University labs and small robot shops keep asking us for a bare joint motor to build into legs, exoskeletons and small arms. I want a frameless planetary gear motor in the catalogue: no housing and no driver board, because they supply both. Plan on 1,500 a year. It runs on 24 V at 331 W rated. At the output we promise 9.8 N m rated, 30.83 N m at stall for a second or two, 344 rpm unloaded, and no more than 15 arcmin of backlash. The customer's link bolts straight on with no bearing of its own, so the output has to take 900 N across its face at standstill and 225 N along the axis, either way.

Keep it within 76 mm across and 30 mm high, leads aside, and under 380 g. It works dry, from -20 to 60 °C. The frame holds it with six M3 screws evenly spaced on a 42 mm circle. The link uses six M3 screws and three 3 mm dowels on a 24 mm circle, with a screw 30 degrees to each side of every dowel, and centres with a hollow 16 mm spigot in a recess 2 mm deep. The output face must stand at least 0.5 mm proud of the fixed face so that the link swings clear. The driver sits behind the motor. It reads the rotor from a 6 x 2.5 mm disc magnet on the axis, and wants a 10k thermistor in the winding. A lab should be able to get the rotor out with hand tools.

We're a small motor shop: we machine our own parts and wind coils by hand. For fine gears we have one hob, module 0.3, and we can't nitride.

---

## What the joint has to carry

The gear ratio is open, but the output loads are not. With three planets on a 9.5 mm radius, stall puts 30.83 / (3 × 0.0095) = 1,080 N on each planet's pin. The frame screws see 30.83 / (6 × 0.021) = 245 N each. The 900 N at the output face tilts the output as well as pushing it, so bearing spacing matters as much as bearing size. Heights below run from the rotor's back to the output face at 26.5 mm.

## Fitting a motor and a gear into 30 mm

| Choice | Taken | Rejected | Why it loses |
|---|---|---|---|
| Place of the gear | inside the stator | in front of the motor | Widening the motor to 76 mm shortens its stack by 2.5 mm. Motor 18.8, gear 9 and flange 6.2 still make 34 mm |
| Rotor | outside | inside | Teeth and yoke take 10.75 mm a side, so at 76 mm the gap is 54.5 mm across, against 62. The stack grows by about 30 %, or 3.8 mm, which makes the motor 30.3 mm high |
| Ratio | 9:1 | 6:1, with a stronger sun | Motor torque rises 1.5 times. Even at 76 mm across, the stack must grow by 21 %. Core, copper, magnets and rotor ring, about 219 g, gain some 75 g, which makes about 418 g |
| Planets | three | four | Centres would be 13.4 mm apart, and the planets are 15.05 mm across |
| Output bearings | one at each end of the carrier | two side by side in front | At 4 mm spacing the front one sees 900 × 7.3 / 4 = 1,640 N, against 1,100 N |

A fixed tube, the mount, therefore carries the stator outside and the gear inside. The result is 69 mm across.

## Getting 9.8 N m from 13.8 A

331 W at 24 V is 13.8 A. With gears of 95 %, the motor must give 9.8 / (9 × 0.95) = 1.15 N m rated and 3.6 N m at stall, and turn at 344 × 9 = 3,096 rpm.

I use 24 teeth and 28 magnets. With 20 poles, each would carry 1.4 times the flux and need that much more iron behind it. The magnets are flat bars, 6 x 1.7 x 13 mm, with a 0.5 mm gap at their middles. The core is 37 sheets of 0.35 mm.

Each tooth has seven turns of 14 strands of 0.3 mm, so a phase has 56 turns. I estimate 348 rpm at 24 V and 10.4 N m at 13.8 A, both at 20 °C. The magnets lose about 0.12 % a kelvin, so past some 70 °C that torque falls below 9.8. The strands add up to 0.99 mm², so rated current is 14 A/mm². That is high: about 3 × 0.041 × 13.8² = 23 W of heat when cold. The rotor plate has windows for air, and the frame must draw heat from the mount.

Stall needs about 43 A, or 227 W in 55 g of copper: 227 / (0.055 × 385) = 11 K a second. It can last seconds only. A jammed joint can heat one phase twice as fast as that, and faster still as its resistance rises: from 60 °C it would pass the wire's 180 °C in about 4 seconds. So the motor is sold only on the condition, printed on its data sheet, that the customer's driver cuts the stall current within two, whatever the thermistor reads, and allows no stall while any phase is above 100 °C by the driver's own count of its heat. The thermistor touches one phase only, and two seconds from 100 °C end near 160. The rest needed between stalls has to be tested.

## A very small sun

The module is 0.3, so 14 and 112 teeth give 1 + 112 / 14 = 9. The planets have 48 teeth, one fewer than the plain geometry gives. That leaves room for a thick-toothed sun at a working angle of 23 degrees.

The sun is the weakest piece. Its root circle is 3.75 mm across and bears 16 × 3,430 / (π × 3.75³) = 331 MPa of shear at stall, or about 350 with the gears' losses. I estimate mean flank pressures of 1,160 MPa rated and 2,050 at stall. Wind-up brings the worst place to about 1,500 and 2,400, the limits of case-hardened steel. That already allows for the sun's teeth, which are thinned toward the driven end.

The ring gear's flanks bear an estimated 730 MPa at stall, so tempered steel does without nitriding. Its bond in the mount sees 1.8 MPa, and sixteen dogs back it up.

Tooth play is 0.02 mm at the sun and 0.024 at the ring: 0.022 mm at the pin circle, or 8 arcmin. Needle play of 0.019 mm adds 6.9. Position errors of teeth and pins take some of that back, so I expect about 12.6 on average.

## Holding 900 N on thin bearings

Two 30 x 37 x 4 bearings stand 14.7 mm apart, back to back. As a plain lever, the front one sees 900 × 18 / 14.7 = 1,100 N, over its static 950 N. Preloaded, the pair also resists tilt by thrust on the balls. I then estimate up to 170 N on the top ball, where the rating allows 198. A shim ground in steps of 0.01 mm sets up to 80 N of preload.

The flange's three posts pass between the planets into sockets in the carrier plate. The pins are held at both ends.

The rotor runs in a small bearing in the flange, which alone holds it along the axis, and in another that floats in the rear cap. Output thrust passes through neither.

## Pieces and how they are made

At 1,500 a year most pieces suit turning and milling. Only the laminations, 55,500 a year, earn a progressive die.

| Piece | Material | Process and what it asks |
|---|---|---|
| Mount | aluminium 7075-T6 | turned, all seats in one chucking; lugs milled |
| Output flange, carrier plate | aluminium 7075-T6 | turned; posts and sockets milled |
| Rotor plate | aluminium 7075-T6 | turned and milled; serration broached through |
| Rear cap | aluminium 6061-T6 | turned, anodised |
| Rotor ring | mild steel S235 | turned from tube; straight magnet seats for one broach stroke |
| Ring gear | alloy steel 42CrMo4 | turned from tempered tube, broached last |
| Sun, planets | case-hardening steel 16MnCr5 | hobbed, case hardened, ground |
| Lamination | electrical steel M270-35A | stamped, bonded, epoxy coated |
| Preload shim | spring steel | laser-cut, ground to grade |
| Insulating washer | PET | steel-rule die |

Bought: all bearings, including needle cups rated 2.08 kN static against 1.08 at stall, pins, shims, screws, magnets, thermistor and circlip.

## Leads over a spinning rim

The three phase leads are the winding's own strands in sleeves. With the thermistor's wires they cross more than 3.5 mm above the rotor ring, but within 0.1 mm of the mounting plane, so the frame needs a relief there. The data sheet must ask the customer for it, and to clamp the leads and guard the rotor.

## Building it, and opening it again

1. Bond, coat and wind the stator.
2. Slide the ring gear into the mount until its dogs drop. Add the film washer, then the stator.
3. Press the flange in from the front with its pins and bearings.
4. From the rear add shims, planets, preload shim, carrier plate and cap.
5. Shrink the rotor ring on its plate, bond the magnets, and press in the sun, and press the rotor bearing on the hub.
6. Guide the rotor in between centres against the magnets' pull, and fit the circlip. Glue in the disc magnet last, as it covers the rear centre.

A lab can't use the rear centre under the disc magnet, so a guide goes with each order. It is an aluminium cup, bored 69.2 mm to slide over the rotor's rim from the front, and it ends 5 mm behind the rotor's back. It is slotted for the leads, hollowed 1.5 mm deep over the output face, which stands 1 mm proud, and held by M3 screws that end within the lugs. An M3 screw on its axis reaches 18 mm in through the nose bearing.

To open the motor, take it off the frame and link, take off the circlip and slide the guide on. The rotor centres it before its screws are tightened. The middle screw then pushes out the sun, and the rotor with it, until the magnets are 5 mm clear of the core. The cap can then be unscrewed; the guide stays on. To close it, set the rotor in the guide against the screw and back the screw off, turning the rotor by its rim until the sun meshes. The guide may be tightened while it touches the rim on one side, so its play lets the rotor shift up to 69.2 - 69 = 0.2 mm, and the gap is 0.5. With magnets of 1.4 T, the pull along the axis can't pass 1.4² / (2 × 4π × 10⁻⁷) × 28 × 0.006 × 0.0017 = 223 N, which is little for an M3 screw.

## Check against the brief

| Target | Verdict |
|---|---|
| 9.8 N m at 24 V, 331 W | to be tested; 10.4 N m estimated at 20 °C, heat is the doubt: work out magnets and winding at 60 °C before release, and lengthen the stack if they fall short. The sun's flanks are at their limit too |
| 30.83 N m at stall | to be tested, also straight after rated running; the sun has no margin, so stalls must be brief and rare. How many it lasts must be worked out, and the gears widened if that is too few |
| 344 rpm | to be tested; 348 estimated |
| 15 arcmin | to be tested on every unit; about 12.6 expected on average, and some 3 in 100 will need other planets |
| 900 N across | to be tested; factor about 1.2 at the face, less with overhang and with the hot preload below, which must be worked out first |
| 225 N along | to be tested hot, when preload may rise by some hundred newtons |
| 76 x 30 mm | met: 69 x 26.5 |
| 380 g | met: adding up the pieces gives about 343 g, and wires and grease add under 10. The 319 g specified is too low and must be corrected |
| -20 to 60 °C | cold: the rotor ring keeps 0.02 mm of grip, but the output bearings' preload has still to be worked out and tested; hot: to be tested |
| Frame and link patterns | met: six M3 on 42 mm; six M3 on 24 mm, 30 degrees to each side of three 3 mm dowels; recess 16 x 2 mm. The sun's tip and circlip stand in the recess, inside the hollow spigot, whose bore must be over 8 mm: to be asked of the customer |
| Face 0.5 mm proud | met: 1 mm |
| Disc magnet, thermistor | met: 6 x 2.5 mm on the axis; 10k, bedded between two coils |
| Rotor out with hand tools | to be tested: one circlip holds it, and the guide's screw holds it against the magnets on the way out and back in. The pull, still to be measured, can trap fingers, so the guide goes with each order, at added cost, and the instructions forbid opening the motor without it; the model doesn't have this guide yet |
| 1,500 a year | suits these processes, but the hours for 24 × 1,500 = 36,000 hand-wound coils aren't worked out; not costed |

Other weak spots: the lugs have only 0.5 mm of metal to each side of their M3 threads, and must be widened unless they pass a pull-out test. The open coils have no protection from water or dust, so the customer's housing must give it.

design.py (build123d, millimetres) builds the pieces and their assembly, and ends with product, the parts list, where each made piece names the folder of its shop programs. Its other words: bodies: what moves as one, the first standing still; joins: how the copies of a body hold; joints: a tree, each at 0 in the pose drawn; flexible: thin and springy; couples: gears, screws, belts and cables; cables: drawn only; order: each copy with the way it comes from, and how far; show: about six seconds of the product at work; stands: false if it is held, hung or bolted down; mounted: what a wall, door or bench holds; planet: wheels on a carrier; part_of: the larger machine; in_place: wound, tied or threaded where it sits; yearly: how many are made in a year; spec: the ratings, loads, sizes and flows of such a product; drives: what moves each axis; tools: tool points with their payload; tolerances: datums, sizes and fits that matter, by piece. Part 1 of 2:

FILE: design.py
"""Frameless planetary gear motor a 24-slot, 28-pole outrunner with a 9:1 stage inside its stator."""
import math

from build123d import *


# The round pieces are drawn about the common axis at their own height; z = 0 is the rotor's back.
DIAMETER = 69
HEIGHT = 26.5
LEAD_IN = 0.3  # chamfer on seats, spigots and rims
EDGE = 0.2  # broken edge
PRESS = 0.03  # a pressed shaft is so much over its hole
SHRINK = 0.08  # the same for the rotor ring
BOND = 0.04  # a bonded shaft is so much under its hole
SLIP = 0.02  # the same where it must also centre: ring gear, rear bearing and the sun's pilot
DRILL_POINT = 140
RELIEF_W, RELIEF_DEPTH = 1.5, 0.15  # undercut where a sharp edge meets a shoulder
OUTPUT_ANGLE = 40  # where the first planet stands
MAGNET_ANGLE = -4  # where the first magnet stands

# Bearings: bore, outside, width, ball, number of balls
OUTPUT_BEARING = (30, 37, 4, 2, 24)  # 6706-2RS, one at each end of the carrier, back to back
ROTOR_BEARING = (8, 16, 4, 2.4, 9)  # W 618/8-2Z, which floats in the cap
NOSE_BEARING = (4, 9, 3.5, 1.4, 7)  # 628/4-2Z, which holds the rotor along the axis
OUTPUT_SEAT = OUTPUT_BEARING[0] + 0.006  # k5
FRONT_HOUSING = OUTPUT_BEARING[1] - 0.02  # N6
MOUNT_BORE = OUTPUT_BEARING[1] + SLIP  # G7, one bore for ring gear, rear bearing and cap
ROTOR_SEAT, ROTOR_SEAT_BAND = ROTOR_BEARING[0] + 0.004, [-0.003, 0.006]  # k6: this fit alone keeps the bearing on the hub
ROTOR_HOUSING = ROTOR_BEARING[1] + 0.02  # G6 once it is anodised
NOSE_SEAT = NOSE_BEARING[0] - 0.006  # g5
NOSE_HOUSING = NOSE_BEARING[1] - 0.008  # M6
RACE_CHAMFER = 0.15
SEAL_T = 0.35
SEAL_SUNK = 0.1  # a seal lies so far under the rings' faces
SEAL_SEAT = 0.3  # and reaches so far into the outer ring

# Gears: 1 + 112 / 14 = 9. The sun's flanks bear 1160 MPa at the rated torque and 2050 at stall, as a mean over the face;
# wind-up, less the lead relief, takes their worst place to about the steel's limits, 1500 and 2400, so a stall must be brief.
# Its root circle bears 330 MPa of shear at stall. The ring's flanks bear 410 and 730 MPa.
MODULE = 0.3
PRESSURE_ANGLE = 20
SUN_TEETH = 14
PLANET_TEETH, RING_TEETH = 48, 112  # a tooth short on the planet raises the sun's working angle to 23 degrees
ORBIT = 9.5
SUN_SHIFT, PLANET_SHIFT, RING_SHIFT = 0.5, 0.217, -0.103  # both meshes close at that distance
# Backlash is 0.02 at the sun and 0.024 at the ring, whose mesh closes when the carrier is warm; the output is tested to 15 arcmin at most
SUN_THINNING, THINNING = 0.008, 0.012  # off the sun's teeth, and off those of planets and ring
LEAD_RELIEF, LEAD_RELIEF_L = 0.016, 4.5  # the sun's teeth thin by so much more toward the driven end, against its wind-up
TAIL_THINNING = SUN_THINNING + LEAD_RELIEF
RATIO = 1 + RING_TEETH / SUN_TEETH
PLANET_RATIO = -RING_TEETH / PLANET_TEETH  # a planet's turns on its pin for one turn of the output
PLANETS = 3
SUN_D, PLANET_D, RING_BORE = 5.08, 15.05, 33.1  # tips, shortened to stay off the mate's base circle and root fillet
PLANET_W = RING_W = 9
RING_D, RING_ROOT_D = MOUNT_BORE - SLIP, MODULE * (RING_TEETH + 2.5 + 2 * RING_SHIFT)
DOGS, DOG_W, DOG_H, DOG_BORE, DOG_D = 16, 3.3, 1.1, 35, 36.8  # on the ring gear's rim, bedded in notches of the mount's lip
NOTCH_W, NOTCH_D = DOG_W + BOND, 36.9
PIN_D, PIN_L, PIN_LEAD, PIN_R = 5, 16, 0.8, 0.4  # ISO 8734
CUP_D, CUP_W, CUP_WALL, NEEDLE_D, NEEDLES = 9, 9, 0.5, 1.5, 10  # HK0509: 2.08 kN static against 1.08 at stall
PLANET_BORE = CUP_D - 0.01  # between M6 and N6, so that the needles run free on an m6 pin
SHIM_D, SHIM_T = 10, 0.2  # DIN 988
END_PLAY = 0.1
PRELOAD_D, PRELOAD_BORE = 36.8, 34.6  # the shim between ring gear and rear bearing
PRELOAD_T = 0.5  # ground in grades from 0.4 to 0.9, by steps of 0.01

# Mount
MOUNT_TOP = 25.5
MOUNT_BOTTOM = 2.5
COLLAR_D = 40
LUGS, LUG_W, LUG_H, LUG_D, LUG_R = 6, 4, 3.5, 46, 1.2
LUG_ANGLE, LUG_EDGE = 30, 0.15
LUG_PCD, LUG_THREAD, LUG_MOUTH = 42, 3, 3.1  # the host's M3 screws end within the lug, over the winding
LUG_Z = MOUNT_TOP - LUG_H
NECK_D = 38.8  # under the lugs, where the tap runs out
SHOULDER_D, SHOULDER_H = 41, 1  # the stator's stop
LIP_D, LIP_H = 35.2, 1.2  # between the front bearing and the ring gear
KEYWAY_W, KEY_W, KEY_H, KEY_PLAY = 2.5, 2.4, 0.45, 0.1  # the stator's key
FRONT_BEARING_Z = MOUNT_TOP - LEAD_IN - OUTPUT_BEARING[2]
RING_TOP = FRONT_BEARING_Z - LIP_H
RING_Z = RING_TOP - RING_W
REAR_BEARING_Z = RING_Z - PRELOAD_T - OUTPUT_BEARING[2]
CAP_THREAD, CAP_PITCH, CAP_THREAD_L = 38, 0.5, 1.7  # M38 x 0.5
RUN_OUT_D, RUN_OUT_W = 38.1, 0.8
RUN_OUT_Z = MOUNT_BOTTOM + CAP_THREAD_L

# Output flange and carrier plate
FLANGE_D = 32
FLANGE_Z = 20.3  # its underside
RECESS_D, RECESS_DEPTH = 16, 2
OUTPUT_PCD, OUTPUT_THREAD, OUTPUT_MOUTH = 24, 3, 3.6
OUTPUT_DEPTH, OUTPUT_DRILL_DEPTH, OUTPUT_PITCH = 4.2, 5, 0.5  # blind, so that no screw reaches the planets
DOWEL_D, DOWEL_DEPTH, DOWEL_MOUTH = 3, 4, 3.9
POST_ANGLE = 180 / PLANETS  # posts and dowel holes lie midway between the planets
THREAD_ANGLE = 30  # to each side of a dowel hole
NOSE_TOP = HEIGHT - RECESS_DEPTH - EDGE
NOSE_Z = NOSE_TOP - NOSE_BEARING[2]
NOSE_LIP_D = 7.8
CARRIER_TOP = FLANGE_Z - PLANET_W - 2 * SHIM_T - END_PLAY
PLANET_Z = CARRIER_TOP + SHIM_T + END_PLAY / 2
SOCKET_DEPTH, SOCKET_PLAY, SOCKET_R = 0.8, 0.02, 1  # the posts stand in sockets, whose flanks carry the plate's torque
POST_Z = CARRIER_TOP - SOCKET_DEPTH
POST_OUT_D, POST_IN_D, POST_R = 29.8, 17, 0.5
POCKET_D = 16  # room of a planet
LAND_D = POCKET_D - 2 * SOCKET_PLAY  # what stands between the sockets
PIN_DEPTH = 3.1  # in the flange; the carrier plate's holes go through, and take any length that the standard allows
PIN_TIGHT, PIN_SLIP = PIN_D - 0.01, PIN_D + 0.02  # reamed in the flange and in the carrier plate
PIN_PILOT_D, PIN_PILOT_PAST = 4.8, 0.5  # the flat drill ahead of these reamers
PILOT_D, PILOT_PAST = 2.7, 0.6  # the drill ahead of the dowel holes' reamer
SCREW_PCD, SCREW_D, SCREW_L, SCREW_PITCH = 23, 2.5, 6, 0.45
SCREW_HEAD_D, SCREW_KEY = 4.5, 2
SCREW_THREAD_DEPTH, SCREW_DRILL_DEPTH = 5.8, 6.7
SCREW_HOLE, SCREW_BORE, SCREW_SEAT_Z = 2.7, 4.8, 9
CARRIER_Z = 5.8  # the back of the carrier plate's lip
CARRIER_BORE, HOLLOW_D, HOLLOW_Z = 9, 28.4, 7.2  # its back is hollowed over the cap's hub

# Stator
TEETH = 24
TOOTH_ANGLE = 180 / TEETH  # a slot lies over the key
STATOR_D, STATOR_BORE = 61.5, 40
STATOR_SEAT = STATOR_BORE - BOND
YOKE_R = 21.8
TOOTH_W = 3
SHOE_W, SHOE_T = 6, 0.9
PUNCH_R = 0.3
SHEET_T, SHEETS = 0.35, 37
STACK_TOP = 18.7
STACK_H = SHEETS * SHEET_T
STACK_Z = STACK_TOP - STACK_H
COAT = 0.1  # epoxy between core and coil
COIL_IN, COIL_OUT = 21.95, 29.75  # along the tooth
COIL_BUILD = (2.85, 2.9, 3.0, 3.05, 3.1, 3.15, 3.2, 3.2, 3.15, 3.05, 2.8)  # half the width over each row of strands
COIL_RIDGE = 0.09
COIL_SUNK = 0.6  # the crowns' centres lie so far inside the stack
CROWN_Z = STACK_TOP - COIL_SUNK + max(COIL_BUILD)
FILM_BORE, FILM_D, FILM_T, FILM_GAP, FILM_ANGLE = 39, 45, 0.25, 3, 60
SLEEVE_D, SLEEVE_L, SLEEVE_WALL, SLEEVE_TIP_D, SLEEVE_TIP_L = 3, 14.5, 0.3, 1.8, 4
SLEEVE_FLAT = 0.2
SLEEVE_AT, SLEEVE_ANGLE = (25.9, 17), 110  # radius and angle of its mouth, and the way it points
SPLICE_IN, SPLICE_L = 3, 7  # the soldered length inside it
NTC_R, NTC_ANGLE, NTC_L, NTC_W, NTC_H = 28, -60, 3.4, 4.4, 2.6

# Rotor
MAGNETS = 28
MAGNET_W, MAGNET_T, MAGNET_L, MAGNET_R = 6, 1.7, 13, 0.3
AIR_GAP = 0.5
MAGNET_FACE = STATOR_D / 2 + AIR_GAP
MAGNET_Z = STACK_TOP - MAGNET_L
SEAT_W = MAGNET_W + 0.1
SEAT_R = MAGNET_FACE + MAGNET_T + BOND / 2
RIB_D = 63.6  # bore over the ribs between the magnets
YOKE_Z, YOKE_TOP = 4.3, 19.1  # the black ring
SPIGOT_D, SPIGOT_BORE = 66.4, 62.6
SPIGOT_SEAT = SPIGOT_D + SHRINK  # the ring is warmed and shrunk on
RIM_Z, BACK_D = 2.4, 61  # the plate falls away from its rim to this diameter
FLOOR_T, FLOOR_R = 2, 1.5
WINDOWS, WINDOW_IN, WINDOW_OUT, SPOKE_W, WINDOW_R = 6, 13, 27.5, 5, 3.5
HUB_TOP, HUB_SHOULDER_D, HUB_D = 10.4, 10, 7.8  # above its bearing the hub is relieved, and may swell over the sun
ROTOR_BEARING_Z = 2.5
JOURNAL_TOP, GRIP_Z = ROTOR_BEARING_Z + ROTOR_BEARING[2], 7.4  # the sun is tight in the hub only above GRIP_Z
SERRATION_D, SERRATION_BORE = 4.8, 4  # the sun's teeth, ground down, in the hub
SUN_Z, SUN_TOP = 2.7, 25.7
CENTRE_D, NOSE_CHAMFER = 1.4, 0.2  # centre holes and tip of the sun
CLIP_T, CLIP_GROOVE_D, CLIP_GROOVE_W = 0.4, 3.8, 0.5  # DIN 471, 4 x 0.4, on the sun's nose
CLIP_BACK, CLIP_LUG, CLIP_LUG_W, CLIP_GAP, CLIP_HOLE = 0.9, 2.1, 1.7, 0.8, 1
CLIP_ANGLE = 120  # where its gap stands
ENCODER_D, ENCODER_T, ENCODER_PLAY = 6, 2.5, 0.1  # for the chip on the buyer's driver

# Rear cap
CAP_Z, CAP_TOP, CAP_WEB, CAP_THREAD_TOP = MOUNT_BOTTOM, REAR_BEARING_Z, 2.6, 4.5
CAP_PILOT_D, CAP_BORE = MOUNT_BORE - BOND, 34.6  # anodising takes 0.01 of the play
CAP_HUB_D, CAP_HUB_CHAMFER = 19, 0.8  # clear of the carrier screws' heads
DRIVE_HOLES, DRIVE_PCD, DRIVE_D, DRIVE_DEPTH = 6, 27, 6, 1.8  # blind, for the pins of its driver

LINK_D, LEAD_D, NTC_WIRE_D = 1.3, 1.7, 0.5
LINK_Z = CROWN_Z + LINK_D / 2 + 0.05
LINK_LANE = (26.4, 25.9, 25.3, 24.7, 24.2, 23.7)  # radius of a link over each tooth that it passes
TIGHT_LANE = (*LINK_LANE[:4], LINK_LANE[-1], LINK_LANE[-1])  # between the mount and the star sleeve
LINK_END, LINK_END_Z = 5, 20  # it leaves a coil so many degrees off the tooth, at this height
# Each phase is four pairs of coils in series, a quarter turn apart. Counted anticlockwise from +x, and from lead to star point,
# the coils are U V V' W' W U U' V' V W W' U', twice over; a prime marks one that is wound the other way
LINKS = {"U": (262.5, 172.5), "V": (292.5, 202.5, 112.5), "W": (232.5, 142.5)}  # the teeth at which links leave, clockwise
LAST_U_LINK = 82.5
# Other wires, as (radius, angle, z)
W_LINK = ((26.6, 58, 20), (26.5, 52, 22.4), (25.4, 43, 23.7), (24.2, 32, 24.3), (24, 18, 24.3), (24.8, 0, 24.4), (24.9, -15, 23.9), (25.3, -28, 20.3))  # over U and V, past the star sleeve
PHASE_LEADS = {
    "U": ((24.5, -80, 20.6), (25, -70, 22.3), (26.9, -59, 24), (29.6, -48, 24.3), (34.1, -41.5, 24.4), (39.9, -39, 24), (46.7, -38.3, 23.4)),
    "V": ((25.6, 17, 20.4), (24.8, 6, 22), (23.4, -4, 22.7), (23.4, -17, 23.8), (25.8, -26, 23.8), (29.2, -31, 24.2), (34.4, -34.3, 24.4), (40, -34, 24), (46.3, -33.7, 23.4)),
    "W": ((24.1, -117, 20.2), (23.5, -104, 22.2), (24.8, -90, 23.4), (23.9, -75, 23.5), (24, -60, 23.1), (26.7, -48, 23.7), (31.2, -41, 24.3), (35.9, -37.3, 24.4), (41.3, -36.3, 24), (46.6, -36, 23.4)),
}
STAR_TAILS = {
    "U": ((26.5, -12, 20), (26.5, -4, 21.9), (26.5, 5, 21.8)),
    "V": ((25, -57, 20), (25.1, -48, 21.9), (26.5, -30, 22.4), (25.6, -11, 21.8), (25.2, 4, 23.5)),
    "W": ((24, -43, 20), (24.2, -33, 21.9), (23.9, -20, 22.1), (25.6, -8, 23.4), (26.5, 6, 24.6)),
}
NTC_WIRES = (
    ((26.8, -59, 20.9), (26.2, -55, 22.4), (27.6, -48.5, 24.7), (32, -41.4, 25.2), (38, -38, 24.9), (46.7, -37.1, 24.2)),
    ((27.4, -58, 20.9), (27.2, -54, 22.3), (28.6, -47.5, 23.2), (32.6, -41, 23.4), (38, -38, 23.2), (46.7, -37.1, 22.6)),
)


def polar(radius, angle, z=None):
    x, y = radius * math.cos(math.radians(angle)), radius * math.sin(math.radians(angle))
    return (x, y) if z is None else (x, y, z)


def half_section(*corners):
    """A turned piece's section in the XZ plane, from (diameter, z) or (diameter, z, chamfer)."""
    with BuildSketch(Plane.XZ) as section:
        Polygon(*[(c[0] / 2, c[1]) for c in corners], align=None)
        for d, z, size in (c for c in corners if len(c) == 3):
            chamfer(section.vertices().sort_by_distance((d / 2, z, 0))[0], size)
    return section.sketch.face()


def tooth_flank(teeth, shift, thinning, low, high, steps=4):
    """An involute flank between two radii: (radius, angle from the tooth's middle)."""
    alpha = math.radians(PRESSURE_ANGLE)
    base = MODULE * teeth / 2 * math.cos(alpha)
    at_base = (math.pi / 2 + 2 * shift * math.tan(alpha) - thinning / MODULE) / teeth + math.tan(alpha) - alpha
    first, last = (math.sqrt(max((r / base) ** 2 - 1, 0)) for r in (low, high))
    rolls = [math.sqrt(first**2 + (last**2 - first**2) * k / steps) for k in range(steps + 1)]
    return [(base * math.hypot(1, t), math.degrees(at_base - t + math.atan(t))) for t in rolls]


def toothed(teeth, flank, root, tip):
    """A gear's outline with a tooth on +x; arcs through the root and tip radii join the flanks."""
    pitch = 360 / teeth
    (low, wide), (high, narrow) = flank[0], flank[-1]
    with BuildLine() as tooth:
        Spline([polar(r, -a) for r, a in flank])
        ThreePointArc(polar(high, -narrow), polar(tip, 0), polar(high, narrow))
        Spline([polar(r, a) for r, a in flank])
        ThreePointArc(polar(low, wide), polar(root, pitch / 2), polar(low, pitch - wide))
    with BuildSketch() as outline:
        make_face([edge.rotate(Axis.Z, k * pitch) for k in range(teeth) for edge in tooth.edges()])
    return outline.sketch.face()


def spur(teeth, shift, tip_d, thinning):
    root = MODULE * (teeth / 2 - 1.25 + shift)
    return toothed(teeth, tooth_flank(teeth, shift, thinning, root + 0.25 * MODULE, tip_d / 2), root, tip_d / 2)


RING_FLANK = tooth_flank(RING_TEETH, RING_SHIFT, -THINNING, RING_BORE / 2, RING_ROOT_D / 2 - 0.2 * MODULE)  # of a gap
SERRATION_FLANK = tooth_flank(SUN_TEETH, SUN_SHIFT, TAIL_THINNING, SERRATION_BORE / 2, SERRATION_D / 2)


def make_mount():
    relief, mouth = MOUNT_BORE + 2 * RELIEF_DEPTH, RUN_OUT_Z + RUN_OUT_W
    with BuildPart() as mount:
        revolve(half_section(
            (CAP_THREAD, MOUNT_BOTTOM), (STATOR_SEAT, MOUNT_BOTTOM, LEAD_IN), (STATOR_SEAT, STACK_TOP),
            (SHOULDER_D, STACK_TOP), (SHOULDER_D, STACK_TOP + SHOULDER_H), (NECK_D, STACK_TOP + SHOULDER_H), (NECK_D, LUG_Z),
            (COLLAR_D, LUG_Z), (COLLAR_D, MOUNT_TOP), (FRONT_HOUSING, MOUNT_TOP, LEAD_IN), (FRONT_HOUSING, FRONT_BEARING_Z), (LIP_D, FRONT_BEARING_Z),
            (LIP_D, RING_TOP), (relief, RING_TOP), (relief, RING_TOP - RELIEF_W), (MOUNT_BORE, RING_TOP - RELIEF_W),
            (MOUNT_BORE, mouth, LEAD_IN), (RUN_OUT_D, mouth), (RUN_OUT_D, RUN_OUT_Z), (CAP_THREAD, RUN_OUT_Z)), Axis.Z)
        with BuildSketch(Plane.XY.offset(LUG_Z)):
            add(lug_outline())
            Circle(NECK_D / 2, mode=Mode.SUBTRACT)
        extrude(amount=LUG_H)
        chamfer(mount.faces().sort_by(Axis.Z)[-1].outer_wire().edges(), LUG_EDGE)
        with Locations((0, 0, MOUNT_TOP)), PolarLocations(LUG_PCD / 2, LUGS, LUG_ANGLE):
            CounterSinkHole(LUG_THREAD / 2, LUG_MOUTH / 2, LUG_H, 90)
        with BuildSketch(Plane.XY.offset(RING_TOP)):  # notches for the ring gear's dogs
            with PolarLocations(NOTCH_D / 2, DOGS):
                Rectangle(NOTCH_D - RING_BORE, NOTCH_W)
            Circle(NOTCH_D / 2, mode=Mode.INTERSECT)
        extrude(amount=LIP_H, mode=Mode.SUBTRACT)
        with Locations((STATOR_BORE / 2 - KEY_H - KEY_PLAY, 0, 0)):  # keyway for the stator
            Box(2, KEYWAY_W, STACK_TOP + SHOULDER_H, align=(Align.MIN, Align.CENTER, Align.MIN), mode=Mode.SUBTRACT)
    return mount.part


def lug_outline():
    with BuildSketch() as outline:
        Circle(COLLAR_D / 2)
        with PolarLocations(LUG_PCD / 2, LUGS, LUG_ANGLE):
            Rectangle(2 * (LUG_D - LUG_PCD), LUG_W)
        Circle(LUG_D / 2, mode=Mode.INTERSECT)
        fillet([v for v in outline.vertices() if abs(v.Y) > 0.1], LUG_R)
    return outline.sketch.face()


def make_ring_gear():
    with BuildSketch(Plane.YZ) as flanks:  # of a dog, with its lead-in
        with Locations((0, RING_TOP)):
            Rectangle(DOG_W, DOG_H, align=(Align.CENTER, Align.MIN))
        chamfer(flanks.vertices().group_by(Axis.Y)[-1], LEAD_IN)
    with BuildPart() as dog:
        extrude(flanks.sketch, RING_D)
        revolve(half_section((DOG_BORE, RING_TOP), (DOG_D, RING_TOP), (DOG_D, RING_TOP + DOG_H, EDGE), (DOG_BORE, RING_TOP + DOG_H)), Axis.Z, mode=Mode.INTERSECT)
    with BuildPart() as ring:
        revolve(half_section((RING_BORE - 1, RING_Z), (RING_D, RING_Z, EDGE), (RING_D, RING_TOP - 2 * LEAD_IN), (DOG_D, RING_TOP), (RING_BORE - 1, RING_TOP)), Axis.Z)
        with PolarLocations(0, DOGS):
            add(dog.part)
        extrude(toothed(RING_TEETH, RING_FLANK, RING_BORE / 2, RING_ROOT_D / 2), HEIGHT, dir=(0, 0, 1), mode=Mode.SUBTRACT)
    return ring.part


def make_preload_shim():
    with BuildPart() as shim:
        with BuildSketch():
            Circle(PRELOAD_D / 2)
            Circle(PRELOAD_BORE / 2, mode=Mode.SUBTRACT)
        extrude(amount=PRELOAD_T)
    return shim.part


def make_planet():
    with BuildPart() as planet:
        revolve(half_section((PLANET_BORE, 0, EDGE), (PLANET_D, 0, LEAD_IN), (PLANET_D, PLANET_W, LEAD_IN), (PLANET_BORE, PLANET_W, EDGE)), Axis.Z)
        extrude(spur(PLANET_TEETH, PLANET_SHIFT, PLANET_D + 0.05, THINNING), PLANET_W, dir=(0, 0, 1), mode=Mode.INTERSECT)
    return planet.part


def make_sun():
    pilot, tail, nose, groove_top = SERRATION_D - SLIP, SERRATION_D + PRESS, NOSE_SEAT, NOSE_TOP + CLIP_GROOVE_W
    levels = ((0, TAIL_THINNING), (PLANET_Z, TAIL_THINNING), (PLANET_Z + LEAD_RELIEF_L, SUN_THINNING), (HEIGHT, SUN_THINNING))
    with BuildPart() as sun:
        revolve(half_section(
            (0, SUN_Z + CENTRE_D / 2), (CENTRE_D, SUN_Z), (pilot, SUN_Z, LEAD_IN), (pilot, GRIP_Z - LEAD_IN), (tail, GRIP_Z), (tail, HUB_TOP), (SUN_D, HUB_TOP),
            (SUN_D, NOSE_Z, LEAD_IN), (nose, NOSE_Z), (nose, NOSE_TOP), (CLIP_GROOVE_D, NOSE_TOP), (CLIP_GROOVE_D, groove_top), (nose, groove_top),
            (nose, SUN_TOP, NOSE_CHAMFER), (CENTRE_D, SUN_TOP), (0, SUN_TOP - CENTRE_D / 2)), Axis.Z)
        loft([Pos(0, 0, z) * spur(SUN_TEETH, SUN_SHIFT, SUN_D + 0.05, thinning) for z, thinning in levels], ruled=True, mode=Mode.INTERSECT)  # teeth from end to end
    return sun.part


def post_outline():
    with BuildSketch() as posts:
        Circle(POST_OUT_D / 2)
        Circle(POST_IN_D / 2, mode=Mode.SUBTRACT)
        with PolarLocations(ORBIT, PLANETS):
            Circle(POCKET_D / 2, mode=Mode.SUBTRACT)
        fillet(posts.vertices(), POST_R)
    return posts.sketch


def point_length(d):
    return d / 2 / math.tan(math.radians(DRILL_POINT / 2))


def drilled(d, depth):
    """What a drill takes out from z = 0 down, with its point."""
    with BuildPart() as hole:
        revolve(half_section((0, 0), (d, 0), (d, -depth), (0, -depth - point_length(d))), Axis.Z)
    return hole.part


def from_below(z):
    return Plane(origin=(0, 0, z), x_dir=(1, 0, 0), z_dir=(0, 0, -1))


def make_output_flange():
    seat, floor, lip = OUTPUT_SEAT, HEIGHT - RECESS_DEPTH, FRONT_BEARING_Z + OUTPUT_BEARING[2]
    with BuildPart() as flange:
        revolve(half_section(
            (NOSE_LIP_D, FLANGE_Z), (POST_OUT_D, FLANGE_Z), (seat, FLANGE_Z + LEAD_IN), (seat, lip), (FLANGE_D, lip), (FLANGE_D, HEIGHT, EDGE),
            (RECESS_D, HEIGHT, LEAD_IN), (RECESS_D, floor), (NOSE_HOUSING, floor, LEAD_IN), (NOSE_HOUSING, NOSE_Z), (NOSE_LIP_D, NOSE_Z)), Axis.Z)
        with BuildSketch(Plane.XY.offset(POST_Z)):
            add(post_outline())
        extrude(amount=FLANGE_Z - POST_Z)
        chamfer(flange.edges().group_by(Axis.Z)[0], LEAD_IN)  # into the sockets
        with Locations((0, 0, HEIGHT)):
            for side in (-1, 1):
                with PolarLocations(OUTPUT_PCD / 2, PLANETS, POST_ANGLE + side * THREAD_ANGLE):
                    CounterSinkHole(OUTPUT_THREAD / 2, OUTPUT_MOUTH / 2, OUTPUT_DEPTH, 90)
                    add(drilled(OUTPUT_THREAD - OUTPUT_PITCH, OUTPUT_DRILL_DEPTH), mode=Mode.SUBTRACT)
            with PolarLocations(OUTPUT_PCD / 2, PLANETS, POST_ANGLE):
                CounterSinkHole(DOWEL_D / 2, DOWEL_MOUTH / 2, DOWEL_DEPTH, 90)
                add(drilled(PILOT_D, DOWEL_DEPTH + PILOT_PAST), mode=Mode.SUBTRACT)
        with Locations(from_below(FLANGE_Z)), PolarLocations(ORBIT, PLANETS):
            CounterSinkHole(PIN_TIGHT / 2, PIN_D / 2 + LEAD_IN, PIN_DEPTH, 90)
            Hole(PIN_PILOT_D / 2, PIN_DEPTH + PIN_PILOT_PAST)
        with Locations(from_below(POST_Z)), PolarLocations(SCREW_PCD / 2, PLANETS, POST_ANGLE):
            CounterSinkHole(SCREW_D / 2, SCREW_D / 2 + EDGE, SCREW_THREAD_DEPTH, 90)
            add(drilled(SCREW_D - SCREW_PITCH, SCREW_DRILL_DEPTH), mode=Mode.SUBTRACT)
    return flange.part


def socket_outline():
    """The socket on +x: two flanks about the planets' pins, and a round end between them."""
    pin, flank = Vector(polar(ORBIT, POST_ANGLE)), LAND_D / 2
    centre = Vector(pin.X + math.sqrt((flank + SOCKET_R) ** 2 - pin.Y**2), 0)
    end, mouth = centre + (pin - centre).normalized() * SOCKET_R, pin + Vector(flank, 0)
    with BuildSketch() as socket:
        with BuildLine():
            side = RadiusArc(end, mouth, -flank)
            mirror(side, Plane.XZ)
            ThreePointArc(end, (centre.X - SOCKET_R, 0), (end.X, -end.Y))
            Polyline(mouth, (FLANGE_D, 0), (mouth.X, -mouth.Y))
        make_face()
    return socket.sketch


def make_carrier_plate():
    seat = OUTPUT_SEAT
    with BuildPart() as plate:
        revolve(half_section((HOLLOW_D, CARRIER_Z), (FLANGE_D, CARRIER_Z, EDGE), (FLANGE_D, REAR_BEARING_Z), (seat, REAR_BEARING_Z), (seat, CARRIER_TOP, LEAD_IN),
                             (CARRIER_BORE, CARRIER_TOP, LEAD_IN), (CARRIER_BORE, HOLLOW_Z), (HOLLOW_D, HOLLOW_Z)), Axis.Z)
        with BuildSketch(Plane.XY.offset(POST_Z)):
            with PolarLocations(0, PLANETS, POST_ANGLE):
                add(socket_outline())
        extrude(amount=SOCKET_DEPTH, mode=Mode.SUBTRACT)
        with Locations((0, 0, CARRIER_TOP)), PolarLocations(ORBIT, PLANETS):
            CounterSinkHole(PIN_SLIP / 2, PIN_D / 2 + LEAD_IN, CARRIER_TOP - CARRIER_Z, 90)
        with Locations(from_below(HOLLOW_Z)), PolarLocations(SCREW_PCD / 2, PLANETS, POST_ANGLE):
            CounterBoreHole(SCREW_HOLE / 2, SCREW_BORE / 2, SCREW_SEAT_Z - HOLLOW_Z, POST_Z - HOLLOW_Z)
    return plate.part


def make_rear_cap():
    web = CAP_Z + CAP_WEB
    with BuildPart() as cap:
        revolve(half_section(
            (ROTOR_HOUSING, CAP_Z, LEAD_IN), (CAP_THREAD, CAP_Z, LEAD_IN), (CAP_THREAD, CAP_THREAD_TOP, LEAD_IN), (CAP_PILOT_D, CAP_THREAD_TOP), (CAP_PILOT_D, CAP_TOP, EDGE),
            (CAP_BORE, CAP_TOP), (CAP_BORE, web), (CAP_HUB_D, web), (CAP_HUB_D, CAP_TOP, CAP_HUB_CHAMFER), (ROTOR_HOUSING, CAP_TOP)), Axis.Z)
        with Locations(from_below(CAP_Z)), PolarLocations(DRIVE_PCD / 2, DRIVE_HOLES):
            Hole(DRIVE_D / 2, DRIVE_DEPTH)
        chamfer(cap.edges(Select.LAST).filter_by(GeomType.CIRCLE).group_by(Axis.Z)[0], LEAD_IN)
    return cap.part


def window_outline():
    with BuildSketch() as windows:
        Circle(WINDOW_OUT)
        Circle(WINDOW_IN, mode=Mode.SUBTRACT)
        with PolarLocations(WINDOW_OUT, WINDOWS):
            Rectangle(2 * WINDOW_OUT, SPOKE_W, mode=Mode.SUBTRACT)
        fillet(windows.vertices(), WINDOW_R)
    return windows.sketch


def make_rotor_plate():
    hub, pocket = ROTOR_SEAT, ENCODER_D + ENCODER_PLAY
    with BuildPart() as plate:
        revolve(half_section(
            (pocket, 0, LEAD_IN), (BACK_D, 0), (DIAMETER, RIM_Z), (DIAMETER, YOKE_Z), (SPIGOT_SEAT, YOKE_Z), (SPIGOT_SEAT, MAGNET_Z, LEAD_IN),
            (SPIGOT_BORE, MAGNET_Z), (SPIGOT_BORE, FLOOR_T), (HUB_SHOULDER_D, FLOOR_T), (HUB_SHOULDER_D, ROTOR_BEARING_Z), (hub, ROTOR_BEARING_Z),
            (hub, JOURNAL_TOP), (HUB_D, JOURNAL_TOP + LEAD_IN), (HUB_D, HUB_TOP, LEAD_IN),
            (SERRATION_BORE, HUB_TOP, LEAD_IN), (SERRATION_BORE, ENCODER_T), (pocket, ENCODER_T)), Axis.Z)
        fillet(plate.edges().sort_by_distance((0, SPIGOT_BORE / 2, FLOOR_T))[0], FLOOR_R)
        extrude(window_outline(), FLOOR_T, dir=(0, 0, 1), mode=Mode.SUBTRACT)  # for cooling air
        chamfer([e for e in plate.faces().sort_by(Axis.Z)[0].edges() if pocket < (e @ 0).length < WINDOW_OUT + EDGE], EDGE)
        extrude(toothed(SUN_TEETH, SERRATION_FLANK, SERRATION_BORE / 2, SERRATION_D / 2), HUB_TOP, dir=(0, 0, 1), mode=Mode.SUBTRACT)
    return plate.part


def make_rotor_ring():
    with BuildPart() as ring:
        revolve(half_section((SPIGOT_D, YOKE_Z, EDGE), (DIAMETER, YOKE_Z, EDGE), (DIAMETER, YOKE_TOP, LEAD_IN),
                             (RIB_D, YOKE_TOP), (RIB_D, MAGNET_Z + EDGE), (SPIGOT_D, MAGNET_Z + EDGE)), Axis.Z)
        with BuildSketch():  # a flat seat for each magnet, with ribs between
            with PolarLocations(SEAT_R, MAGNETS):
                Rectangle(MAGNET_T, SEAT_W, align=(Align.MAX, Align.CENTER))
        extrude(amount=YOKE_TOP, mode=Mode.SUBTRACT)
    return ring.part


def make_magnet():
    with BuildPart() as magnet:
        with BuildSketch():
            RectangleRounded(MAGNET_T, MAGNET_W, MAGNET_R, align=(Align.MIN, Align.CENTER))
        extrude(amount=MAGNET_L)
    return magnet.part


def slot_corners():
    """One side of the slot that lies on +x, from its floor out through its mouth."""
    slant = math.radians(TOOTH_ANGLE)
    shoe = STATOR_D / 2 - SHOE_T
    foot = (YOKE_R - TOOTH_W / 2 * math.sin(slant)) / math.cos(slant)
    on_tooth = [(foot, TOOTH_W / 2), (shoe, TOOTH_W / 2), (shoe, SHOE_W / 2), (STATOR_D / 2 + 1, SHOE_W / 2)]
    return [(x * math.cos(slant) + y * math.sin(slant), x * math.sin(slant) - y * math.cos(slant)) for x, y in on_tooth]


def make_lamination():
    side = slot_corners()
    with BuildSketch() as slot:
        Polygon(*[(x, -y) for x, y in side], *side[::-1], align=None)
        fillet(slot.vertices(), PUNCH_R)
    with BuildPart() as sheet:
        with BuildSketch():
            Circle(STATOR_D / 2)
            Circle(STATOR_BORE / 2, mode=Mode.SUBTRACT)
            with Locations((STATOR_BORE / 2, 0)):
                Rectangle(2 * KEY_H, KEY_W)
            with PolarLocations(0, TEETH):
                add(slot.sketch, mode=Mode.SUBTRACT)
        extrude(amount=SHEET_T)
    return sheet.part


def make_coil():
    """Seven turns of 14 strands on the tooth that lies along +x; z = 0 is the stack's middle."""
    row, straight = (COIL_OUT - COIL_IN) / len(COIL_BUILD), STACK_H / 2 - COIL_SUNK
    crests = [(COIL_IN + (k + 0.5) * row, half) for k, half in enumerate(COIL_BUILD)]
    halves = (COIL_BUILD[0], *COIL_BUILD, COIL_BUILD[-1])
    dips = [(COIL_IN + k * row, (a + b) / 2 - COIL_RIDGE) for k, (a, b) in enumerate(zip(halves, halves[1:]))]
    with BuildSketch(Plane.XY.offset(straight)) as side:
        with BuildLine():
            Spline(sorted(crests + dips))
            Polyline(dips[-1], (COIL_OUT, 0), (COIL_IN, 0), dips[0])
        make_face()
    with BuildPart() as coil:
        extrude(side.sketch, 2 * straight, dir=(0, 0, -1))
        revolve(side.sketch.face(), Axis((0, 0, straight), (1, 0, 0)), 180)
        add(coil.part.rotate(Axis.X, 180))
        Box(DIAMETER, TOOTH_W + 2 * COAT, STACK_H + 2 * COAT, mode=Mode.SUBTRACT)
    return coil.part


def coil_place(angle):
    return Location((0, 0, STACK_Z + STACK_H / 2), angle)


def make_insulating_washer():
    with BuildPart() as washer:
        with BuildSketch():
            Circle(FILM_D / 2)
            Circle(FILM_BORE / 2, mode=Mode.SUBTRACT)
            with Locations((FILM_BORE / 2, 0)):  # open, so that it springs into the neck
                Rectangle(FILM_BORE, FILM_GAP, mode=Mode.SUBTRACT)
        extrude(amount=FILM_T)
    return washer.part


def make_star_sleeve():
    bore, tip = SLEEVE_D - 2 * SLEEVE_WALL, SLEEVE_L - SLEEVE_TIP_L
    with BuildPart() as sleeve:
        revolve(half_section((bore, 0), (SLEEVE_D, 0), (SLEEVE_D, tip), (SLEEVE_TIP_D, tip + 2), (SLEEVE_TIP_D, SLEEVE_L, 0.4), (0, SLEEVE_L),
                             (0, SLEEVE_L - 1), (SLEEVE_TIP_D - 2 * SLEEVE_WALL, SLEEVE_L - 1), (SLEEVE_TIP_D - 2 * SLEEVE_WALL, tip + 2), (bore, tip)), Axis.Z)
        with Locations((SLEEVE_FLAT - SLEEVE_D / 2, 0, 0)):  # pressed flat where it is glued down
            Box(1, SLEEVE_D, 2 * SLEEVE_L, align=(Align.MAX, Align.CENTER, Align.CENTER), mode=Mode.SUBTRACT)
    return sleeve.part


def make_star_point():
    with BuildPart() as splice:
        Cylinder(SLEEVE_D / 2 - SLEEVE_WALL, SPLICE_L, align=(Align.CENTER, Align.CENTER, Align.MIN))
        fillet(splice.edges().sort_by(Axis.Z)[-1], 0.8)
    return splice.part


def make_thermistor():
    """The bead in its drop of black epoxy, bedded between two coils."""
    with BuildPart() as bead:
        with Locations((NTC_R, 0, CROWN_Z - NTC_H / 2)):
            Box(NTC_L, NTC_W, NTC_H)
        fillet(bead.edges(), 1)
        add([coil_place(side * TOOTH_ANGLE) * make_coil() for side in (-1, 1)], mode=Mode.SUBTRACT)
    return bead.part


def race(bearing, inner, sealed=False):
    bore, outside, width, ball, _ = bearing
    pitch = (bore + outside) / 2
    land, face = (pitch - 0.8 * ball, bore) if inner else (pitch + 0.8 * ball, outside)
    with BuildPart() as ring:
        revolve(half_section((land, 0), (face, 0, RACE_CHAMFER), (face, width, RACE_CHAMFER), (land, width)), Axis.Z)
        with Locations((0, 0, width / 2)):
            Torus(pitch / 2, 0.51 * ball, mode=Mode.SUBTRACT)
        if sealed:
            with Locations((0, 0, 0), (0, 0, width)):
                Cylinder(land / 2 + SEAL_SEAT, 2 * (SEAL_SUNK + SEAL_T), mode=Mode.SUBTRACT)
    return ring.part


def balls(bearing):
    bore, outside, width, ball, count = bearing
    pitch = (bore + outside) / 2
    with BuildPart() as caged:
        revolve(half_section((pitch - 0.6 * ball, width / 2 + 0.1 * ball), (pitch + 0.6 * ball, width / 2 + 0.1 * ball),
                             (pitch + 0.6 * ball, width / 2 + 0.6 * ball), (pitch - 0.6 * ball, width / 2 + 0.6 * ball)), Axis.Z)
        with Locations((0, 0, width / 2)), PolarLocations(pitch / 2, count, 180 / count):
            Sphere(ball / 2)
    return caged.part


def seal(bearing):
    bore, outside, _, ball, _ = bearing
    pitch = (bore + outside) / 2
    with BuildPart() as disc:
        with BuildSketch():
            Circle((pitch + 0.8 * ball) / 2 + SEAL_SEAT)
            Circle((pitch - 0.8 * ball) / 2 + 0.05, mode=Mode.SUBTRACT)
        extrude(amount=SEAL_T)
    return disc.part


def seal_places(bearing, z):
    return [Pos(0, 0, z + SEAL_SUNK), Pos(0, 0, z + bearing[2] - SEAL_SUNK - SEAL_T)]


def make_output_bearing_outer_ring():
    return race(OUTPUT_BEARING, inner=False, sealed=True)


def make_output_bearing_inner_ring():
    return race(OUTPUT_BEARING, inner=True)


def make_output_bearing_balls():
    return balls(OUTPUT_BEARING)


def make_output_bearing_seal():
    return seal(OUTPUT_BEARING)


def make_rotor_bearing_outer_ring():
    return race(ROTOR_BEARING, inner=False, sealed=True)


def make_rotor_bearing_inner_ring():
    return race(ROTOR_BEARING, inner=True)


def make_rotor_bearing_balls():
    return balls(ROTOR_BEARING)


def make_rotor_bearing_shield():
    return seal(ROTOR_BEARING)


def make_nose_bearing_outer_ring():
    return race(NOSE_BEARING, inner=False, sealed=True)


def make_nose_bearing_inner_ring():
    return race(NOSE_BEARING, inner=True)


def make_nose_bearing_balls():
    return balls(NOSE_BEARING)


def make_nose_bearing_shield():
    return seal(NOSE_BEARING)


def make_needle_cup():
    with BuildPart() as cup:
        Cylinder(CUP_D / 2, CUP_W)
        fillet(cup.edges().filter_by(GeomType.CIRCLE), 0.8 * CUP_WALL)
        Cylinder(CUP_D / 2 - CUP_WALL, CUP_W - 2 * CUP_WALL, mode=Mode.SUBTRACT)
        Cylinder(PIN_D / 2 + 0.2 * NEEDLE_D, CUP_W, mode=Mode.SUBTRACT)  # the lips keep the cage in
    return cup.part


def make_needle_cage():
    middle, room = (PIN_D + NEEDLE_D) / 2, CUP_W - 2 * CUP_WALL
    with BuildPart() as cage:
        Cylinder(middle + 0.25 * NEEDLE_D, room - 0.2)
        Cylinder(middle - 0.2 * NEEDLE_D, room, mode=Mode.SUBTRACT)
        with PolarLocations(middle, NEEDLES):
            Cylinder(NEEDLE_D / 2 - 0.006, room - 1.2)
    return cage.part


def make_planet_pin():
    with BuildPart() as pin:
        revolve(half_section((0, 0), (PIN_D - 2 * PIN_LEAD * math.tan(math.radians(15)), 0), (PIN_D, PIN_LEAD), (PIN_D, PIN_L), (0, PIN_L)), Axis.Z)
        fillet(pin.edges().sort_by(Axis.Z)[-1], PIN_R)
    return pin.part


def make_shim():
    with BuildPart() as shim:
        with BuildSketch():
            Circle(SHIM_D / 2)
            Circle(PIN_D / 2 + 0.025, mode=Mode.SUBTRACT)
        extrude(amount=SHIM_T)
    return shim.part


def make_carrier_screw():
    with BuildPart() as screw:
        revolve(half_section((0, -SCREW_L), (SCREW_D, -SCREW_L, LEAD_IN), (SCREW_D, 0), (SCREW_HEAD_D, 0), (SCREW_HEAD_D, SCREW_D, EDGE), (0, SCREW_D)), Axis.Z)
        with BuildSketch(Plane.XY.offset(SCREW_D)):
            RegularPolygon(SCREW_KEY / 2, 6, major_radius=False)
        extrude(amount=-1.4, mode=Mode.SUBTRACT)
    return screw.part


def make_circlip():
    """Its gap is toward -y."""
    inner, across = CLIP_GROOVE_D / 2, (CLIP_GAP + CLIP_LUG_W) / 2
    with BuildPart() as clip:
        with BuildSketch() as flat:
            with Locations((0, 0.2 * CLIP_BACK)):
                Circle(inner + 0.8 * CLIP_BACK)
            with Locations((-across, -0.6 * inner), (across, -0.6 * inner)):
                Rectangle(CLIP_LUG_W, inner + CLIP_LUG, align=(Align.CENTER, Align.MAX))
            Circle(inner + CLIP_LUG, mode=Mode.INTERSECT)
            Circle(inner, mode=Mode.SUBTRACT)
            Rectangle(CLIP_GAP, inner + 2 * CLIP_LUG, align=(Align.CENTER, Align.MAX), mode=Mode.SUBTRACT)
            fillet(flat.vertices(), 0.15 * CLIP_BACK)
            down = math.sqrt((inner + CLIP_LUG - CLIP_HOLE) ** 2 - across**2)
            with Locations((-across, -down), (across, -down)):
                Circle(CLIP_HOLE / 2, mode=Mode.SUBTRACT)
        extrude(amount=CLIP_T)
    return clip.part


def make_encoder_magnet():
    with BuildPart() as magnet:
        revolve(half_section((0, 0), (ENCODER_D, 0, EDGE), (ENCODER_D, ENCODER_T, EDGE), (0, ENCODER_T)), Axis.Z)
    return magnet.part

PLANET_ANGLES = [OUTPUT_ANGLE + k * 360 / PLANETS for k in range(PLANETS)]
TOOTH_ANGLES = [TOOTH_ANGLE + k * 360 / TEETH for k in range(TEETH)]
SLEEVE_PLANE = Plane(polar(*SLEEVE_AT, CROWN_Z + SLEEVE_D / 2 - SLEEVE_FLAT - 0.8 * COIL_RIDGE), x_dir=(0, 0, 1), z_dir=polar(1, SLEEVE_ANGLE, 0))

if __name__ == "__main__":
    lamination, coil, magnet, planet = make_lamination(), make_coil(), make_magnet(), make_planet()
    pin, cup, needles, shim, screw = make_planet_pin(), make_needle_cup(), make_needle_cage(), make_shim(), make_carrier_screw()
    outer_ring, inner_ring = make_output_bearing_outer_ring(), make_output_bearing_inner_ring()
    output_balls, output_seal = make_output_bearing_balls(), make_output_bearing_seal()
    shield, nose_shield = make_rotor_bearing_shield(), make_nose_bearing_shield()
    carrier, rotor, poles = Rot(0, 0, OUTPUT_ANGLE), Rot(0, 0, RATIO * OUTPUT_ANGLE + 180 / SUN_TEETH), Rot(0, 0, MAGNET_ANGLE)
    output_levels = (FRONT_BEARING_Z, REAR_BEARING_Z)
    assembly = Compound(children=[
        Location() * make_mount(),  # Mount-1
        Location() * make_ring_gear(),  # Ring gear-1
        Pos(0, 0, RING_Z - PRELOAD_T) * make_preload_shim(),  # Preload shim-1
        Location() * make_rear_cap(),  # Rear cap-1
        *[Pos(0, 0, STACK_Z + k * SHEET_T) * lamination for k in range(SHEETS)],  # Lamination
        *[coil_place(a) * coil for a in TOOTH_ANGLES],  # Coil
        Location((0, 0, LUG_Z - FILM_T), FILM_ANGLE) * make_insulating_washer(),  # Insulating washer-1
        SLEEVE_PLANE.offset(SPLICE_IN).location * make_star_point(),  # Star point-1
        SLEEVE_PLANE.location * make_star_sleeve(),  # Star sleeve-1
        Rot(0, 0, NTC_ANGLE) * make_thermistor(),  # Thermistor-1
        *[Pos(0, 0, z) * outer_ring for z in output_levels],  # Output bearing outer ring
        *[Pos(0, 0, z) * inner_ring for z in output_levels],  # Output bearing inner ring
        *[Pos(0, 0, z) * output_balls for z in output_levels],  # Output bearing balls
        *[place * output_seal for z in output_levels for place in seal_places(OUTPUT_BEARING, z)],  # Output bearing seal
        carrier * make_output_flange(),  # Output flange-1
        carrier * make_carrier_plate(),  # Carrier plate-1
        *[Pos(polar(ORBIT, a, FLANGE_Z + PIN_DEPTH - PIN_L)) * pin for a in PLANET_ANGLES],  # Planet pin
        *[Pos(polar(ORBIT, a, z)) * shim for z in (FLANGE_Z - SHIM_T, CARRIER_TOP) for a in PLANET_ANGLES],  # Shim
        *[Pos(polar(ORBIT, a, PLANET_Z + PLANET_W / 2)) * cup for a in PLANET_ANGLES],  # Needle cup
        *[Pos(polar(ORBIT, a, PLANET_Z + PLANET_W / 2)) * needles for a in PLANET_ANGLES],  # Needle cage
        *[Location(polar(ORBIT, a, PLANET_Z), a * (1 + PLANET_RATIO)) * planet for a in PLANET_ANGLES],  # Planet
        *[Pos(polar(SCREW_PCD / 2, a + POST_ANGLE, SCREW_SEAT_Z)) * Rot(180, 0, 0) * screw for a in PLANET_ANGLES],  # Carrier screw
        Pos(0, 0, NOSE_Z) * make_nose_bearing_outer_ring(),  # Nose bearing outer ring-1
        Pos(0, 0, NOSE_Z) * make_nose_bearing_inner_ring(),  # Nose bearing inner ring-1
        Pos(0, 0, NOSE_Z) * make_nose_bearing_balls(),  # Nose bearing balls-1
        *[place * nose_shield for place in seal_places(NOSE_BEARING, NOSE_Z)],  # Nose bearing shield
        Pos(0, 0, ROTOR_BEARING_Z) * make_rotor_bearing_outer_ring(),  # Rotor bearing outer ring-1
        Pos(0, 0, ROTOR_BEARING_Z) * make_rotor_bearing_inner_ring(),  # Rotor bearing inner ring-1
        Pos(0, 0, ROTOR_BEARING_Z) * make_rotor_bearing_balls(),  # Rotor bearing balls-1
        *[place * shield for place in seal_places(ROTOR_BEARING, ROTOR_BEARING_Z)],  # Rotor bearing shield
        rotor * make_rotor_plate(),  # Rotor plate-1
        rotor * make_sun(),  # Sun-1
        Location((0, 0, NOSE_TOP), CLIP_ANGLE + 90) * make_circlip(),  # Circlip-1
        Location() * make_encoder_magnet(),  # Encoder magnet-1
        poles * make_rotor_ring(),  # Rotor ring-1
        *[poles * Rot(0, 0, k * 360 / MAGNETS) * Pos(MAGNET_FACE, 0, MAGNET_Z) * magnet for k in range(MAGNETS)],  # Magnet
    ])


def copies(name, count, first=1):
    return [f"{name}-{k}" for k in range(first, first + count)]


def coil_at(angle):
    return f"Coil-{round((angle - TOOTH_ANGLE) * TEETH / 360) % TEETH + 1}"


def cable(d, finish, points):
    """A wire on the stator through (radius, angle, z) points."""
    at = [Vector(polar(*p)) for p in points]
    ways = [(at[min(k + 1, len(at) - 1)] - at[max(k - 1, 0)]).normalized() for k in range(len(at))]
    return {"d": d, "finish": finish, "through": [["stator", [round(v, 2) for v in p], [round(v, 3) for v in w]] for p, w in zip(at, ways)]}


def link(start, radii=LINK_LANE):
    """From one pair of coils clockwise to the phase's next pair."""
    lane = [(r, start - k * 360 / TEETH, LINK_Z) for k, r in enumerate(radii)]
    (r0, a0, _), (r1, a1, _) = lane[0], lane[-1]
    return [(r0, a0 + LINK_END, LINK_END_Z), (r0, a0 - LINK_END / 2, LINK_Z - EDGE), *lane[1:-1], (r1, a1 + LINK_END, LINK_Z - EDGE), (r1, a1 - LINK_END, LINK_END_Z)]


def bridge(tooth):
    """Over the slot between the two coils of a pair."""
    radius = COIL_IN + LINK_D / 2
    return [(radius, tooth - LINK_END / 2, LINK_END_Z), (radius, tooth - TOOTH_ANGLE, LINK_END_Z + LEAD_IN), (radius, tooth - 2 * TOOTH_ANGLE + LINK_END / 2, LINK_END_Z)]


def into_star(k):
    """The way of tail k through the sleeve's mouth to the solder."""
    places = [SLEEVE_PLANE.from_local_coords(polar(LINK_D / 2 - 0.1, 120 * k + 120, along)) for along in (0, SPLICE_IN)]
    return [(math.hypot(p.X, p.Y), math.degrees(math.atan2(p.Y, p.X)), p.Z) for p in places]


def output_bearing(k):
    return [f"Output bearing {part}-{k}" for part in ("outer ring", "inner ring", "balls")] + copies("Output bearing seal", 2, 2 * k - 1)


OUTPUT_BEARING_NAME = "thin section ball bearing 6706-2RS C3, 30 x 37 x 4, 0.95 kN"
ROTOR_BEARING_NAME = "ball bearing W 618/8-2Z, 8 x 16 x 4"
NOSE_BEARING_NAME = "ball bearing 628/4-2Z, 4 x 9 x 3.5"
NEEDLE_BEARING_NAME = "drawn cup needle bearing HK0509, 5 x 9 x 9"
NOSE_UNIT = [f"Nose bearing {part}-1" for part in ("outer ring", "inner ring", "balls")] + copies("Nose bearing shield", 2)
ROTOR_UNIT = [f"Rotor bearing {part}-1" for part in ("outer ring", "inner ring", "balls")] + copies("Rotor bearing shield", 2)
UP, DOWN = [0, 0, 1], [0, 0, -1]

product = {
    "name": "Frameless planetary gear motor",
    "yearly": 1500,
    "pieces": {
        "Mount": {"folder": "mount", "material": "aluminium 7075-T6", "finish": "aluminium",
                  "threads": [{"male": False, "d": CAP_THREAD, "pitch": CAP_PITCH, "from": [0, 0, MOUNT_BOTTOM], "to": [0, 0, RUN_OUT_Z]}]},
        "Ring gear": {"folder": "ring_gear", "material": "alloy steel 42CrMo4", "finish": "steel"},
        "Preload shim": {"folder": "preload_shim", "material": "spring steel", "finish": "ground steel"},
        "Rear cap": {"folder": "rear_cap", "material": "aluminium 6061-T6", "finish": "aluminium",
                     "threads": [{"male": True, "d": CAP_THREAD, "pitch": CAP_PITCH, "from": [0, 0, CAP_Z], "to": [0, 0, CAP_THREAD_TOP]}]},
        "Lamination": {"folder": "lamination", "material": "electrical steel M270-35A", "finish": "#3f8a45 paint"},
        "Insulating washer": {"folder": "insulating_washer", "material": "PET", "finish": "#c4cac2 plastic", "flexible": True},
        "Output flange": {"folder": "output_flange", "material": "aluminium 7075-T6", "finish": "aluminium",
                          "threads": [{"male": False, "d": SCREW_D, "pitch": SCREW_PITCH, "from": polar(SCREW_PCD / 2, a, POST_Z), "to": polar(SCREW_PCD / 2, a, POST_Z + SCREW_THREAD_DEPTH)}
                                      for a in (POST_ANGLE + k * 360 / PLANETS for k in range(PLANETS))]},
        "Carrier plate": {"folder": "carrier_plate", "material": "aluminium 7075-T6", "finish": "aluminium"},
        "Planet": {"folder": "planet", "material": "case-hardening steel 16MnCr5", "finish": "steel"},
        "Sun": {"folder": "sun", "material": "case-hardening steel 16MnCr5", "finish": "steel"},
        "Rotor plate": {"folder": "rotor_plate", "material": "aluminium 7075-T6", "finish": "aluminium"},
        "Rotor ring": {"folder": "rotor_ring", "material": "mild steel S235", "finish": "black paint"},
        "Coil": {"bought": "enamelled copper wire 0.3, class 180, 14 strands in hand: motor winding of 7 turns, 24 V 13.8 A", "material": "copper", "finish": "copper", "grams": 2.3},
        "Star point": {"bought": "solder Sn96.5Ag3Cu0.5, on the three twisted tails", "material": "copper and tin", "finish": "tin", "grams": 0.3},
        "Star sleeve": {"bought": "heat-shrink tube 3.2, clear, 175 C", "material": "PVDF", "finish": "#e6dcd8 plastic", "grams": 0.05},
        "Thermistor": {"bought": "NTC thermistor 10k B3950, potted in black epoxy", "material": "epoxy", "finish": "black plastic", "grams": 0.05},
        "Magnet": {"bought": "neodymium bar magnet N48SH 13 x 6 x 1.7, nickel plated, magnetised through its thickness", "material": "neodymium", "finish": "nickel", "grams": 0.99},
        "Encoder magnet": {"bought": "neodymium disc magnet 6 x 2.5, magnetised across", "material": "neodymium", "finish": "nickel", "grams": 0.53},
        "Output bearing outer ring": {"bought": OUTPUT_BEARING_NAME, "material": "bearing steel", "finish": "ground steel", "grams": 2.9},
        "Output bearing inner ring": {"bought": OUTPUT_BEARING_NAME, "material": "bearing steel", "finish": "ground steel", "grams": 2.7},
        "Output bearing balls": {"bought": OUTPUT_BEARING_NAME, "material": "steel balls in a cage", "finish": "steel", "grams": 1.1},
        "Output bearing seal": {"bought": OUTPUT_BEARING_NAME, "material": "rubber NBR on steel", "finish": "black rubber", "grams": 0.2},
        "Rotor bearing outer ring": {"bought": ROTOR_BEARING_NAME, "material": "bearing steel", "finish": "ground steel", "grams": 1.4},
        "Rotor bearing inner ring": {"bought": ROTOR_BEARING_NAME, "material": "bearing steel", "finish": "ground steel", "grams": 0.8},
        "Rotor bearing balls": {"bought": ROTOR_BEARING_NAME, "material": "steel balls in a cage", "finish": "steel", "grams": 0.7},
        "Rotor bearing shield": {"bought": ROTOR_BEARING_NAME, "material": "steel", "finish": "steel", "grams": 0.1},
        "Nose bearing outer ring": {"bought": NOSE_BEARING_NAME, "material": "bearing steel", "finish": "ground steel", "grams": 0.42},
        "Nose bearing inner ring": {"bought": NOSE_BEARING_NAME, "material": "bearing steel", "finish": "ground steel", "grams": 0.26},
        "Nose bearing balls": {"bought": NOSE_BEARING_NAME, "material": "steel balls in a cage", "finish": "steel", "grams": 0.14},
        "Nose bearing shield": {"bought": NOSE_BEARING_NAME, "material": "steel", "finish": "steel", "grams": 0.04},
        "Needle cup": {"bought": NEEDLE_BEARING_NAME, "material": "case-hardened sheet steel", "finish": "bright steel", "grams": 1.1},
        "Needle cage": {"bought": NEEDLE_BEARING_NAME, "material": "bearing steel 100Cr6 needles in a steel cage", "finish": "bright steel", "grams": 0.9},
        "Planet pin": {"bought": "hardened dowel pin 5 m6 x 16, steel, ISO 8734", "material": "hardened steel, 60 HRC", "finish": "ground steel", "grams": 2.47},
        "Shim": {"bought": "shim ring 5 x 10 x 0.2, steel, DIN 988", "material": "steel strip, cold rolled", "finish": "steel", "grams": 0.092},
        "Carrier screw": {"bought": f"ISO4762 M{SCREW_D}x{SCREW_L}"},  # class 12.9, tightened to 1.1 N m
        "Circlip": {"bought": "shaft circlip DIN 471 4 x 0.4, groove 3.8 x 0.5", "material": "spring steel", "finish": "blackened spring steel", "grams": 0.043, "flexible": True},
    },
    "bodies": {
        "stator": ["Mount-1"],
        "carrier": ["Output flange-1", "Carrier plate-1", "Nose bearing outer ring-1", "Nose bearing balls-1", *copies("Nose bearing shield", 2),
                    *copies("Output bearing inner ring", 2), *copies("Planet pin", PLANETS), *copies("Shim", 2 * PLANETS), *copies("Carrier screw", PLANETS)],
        "rotor": ["Rotor plate-1", "Rotor ring-1", "Sun-1", "Circlip-1", "Encoder magnet-1", "Rotor bearing inner ring-1", "Nose bearing inner ring-1", *copies("Magnet", MAGNETS)],
        **{f"planet {k}": [f"Planet-{k}", f"Needle cup-{k}", f"Needle cage-{k}"] for k in range(1, PLANETS + 1)},
    },
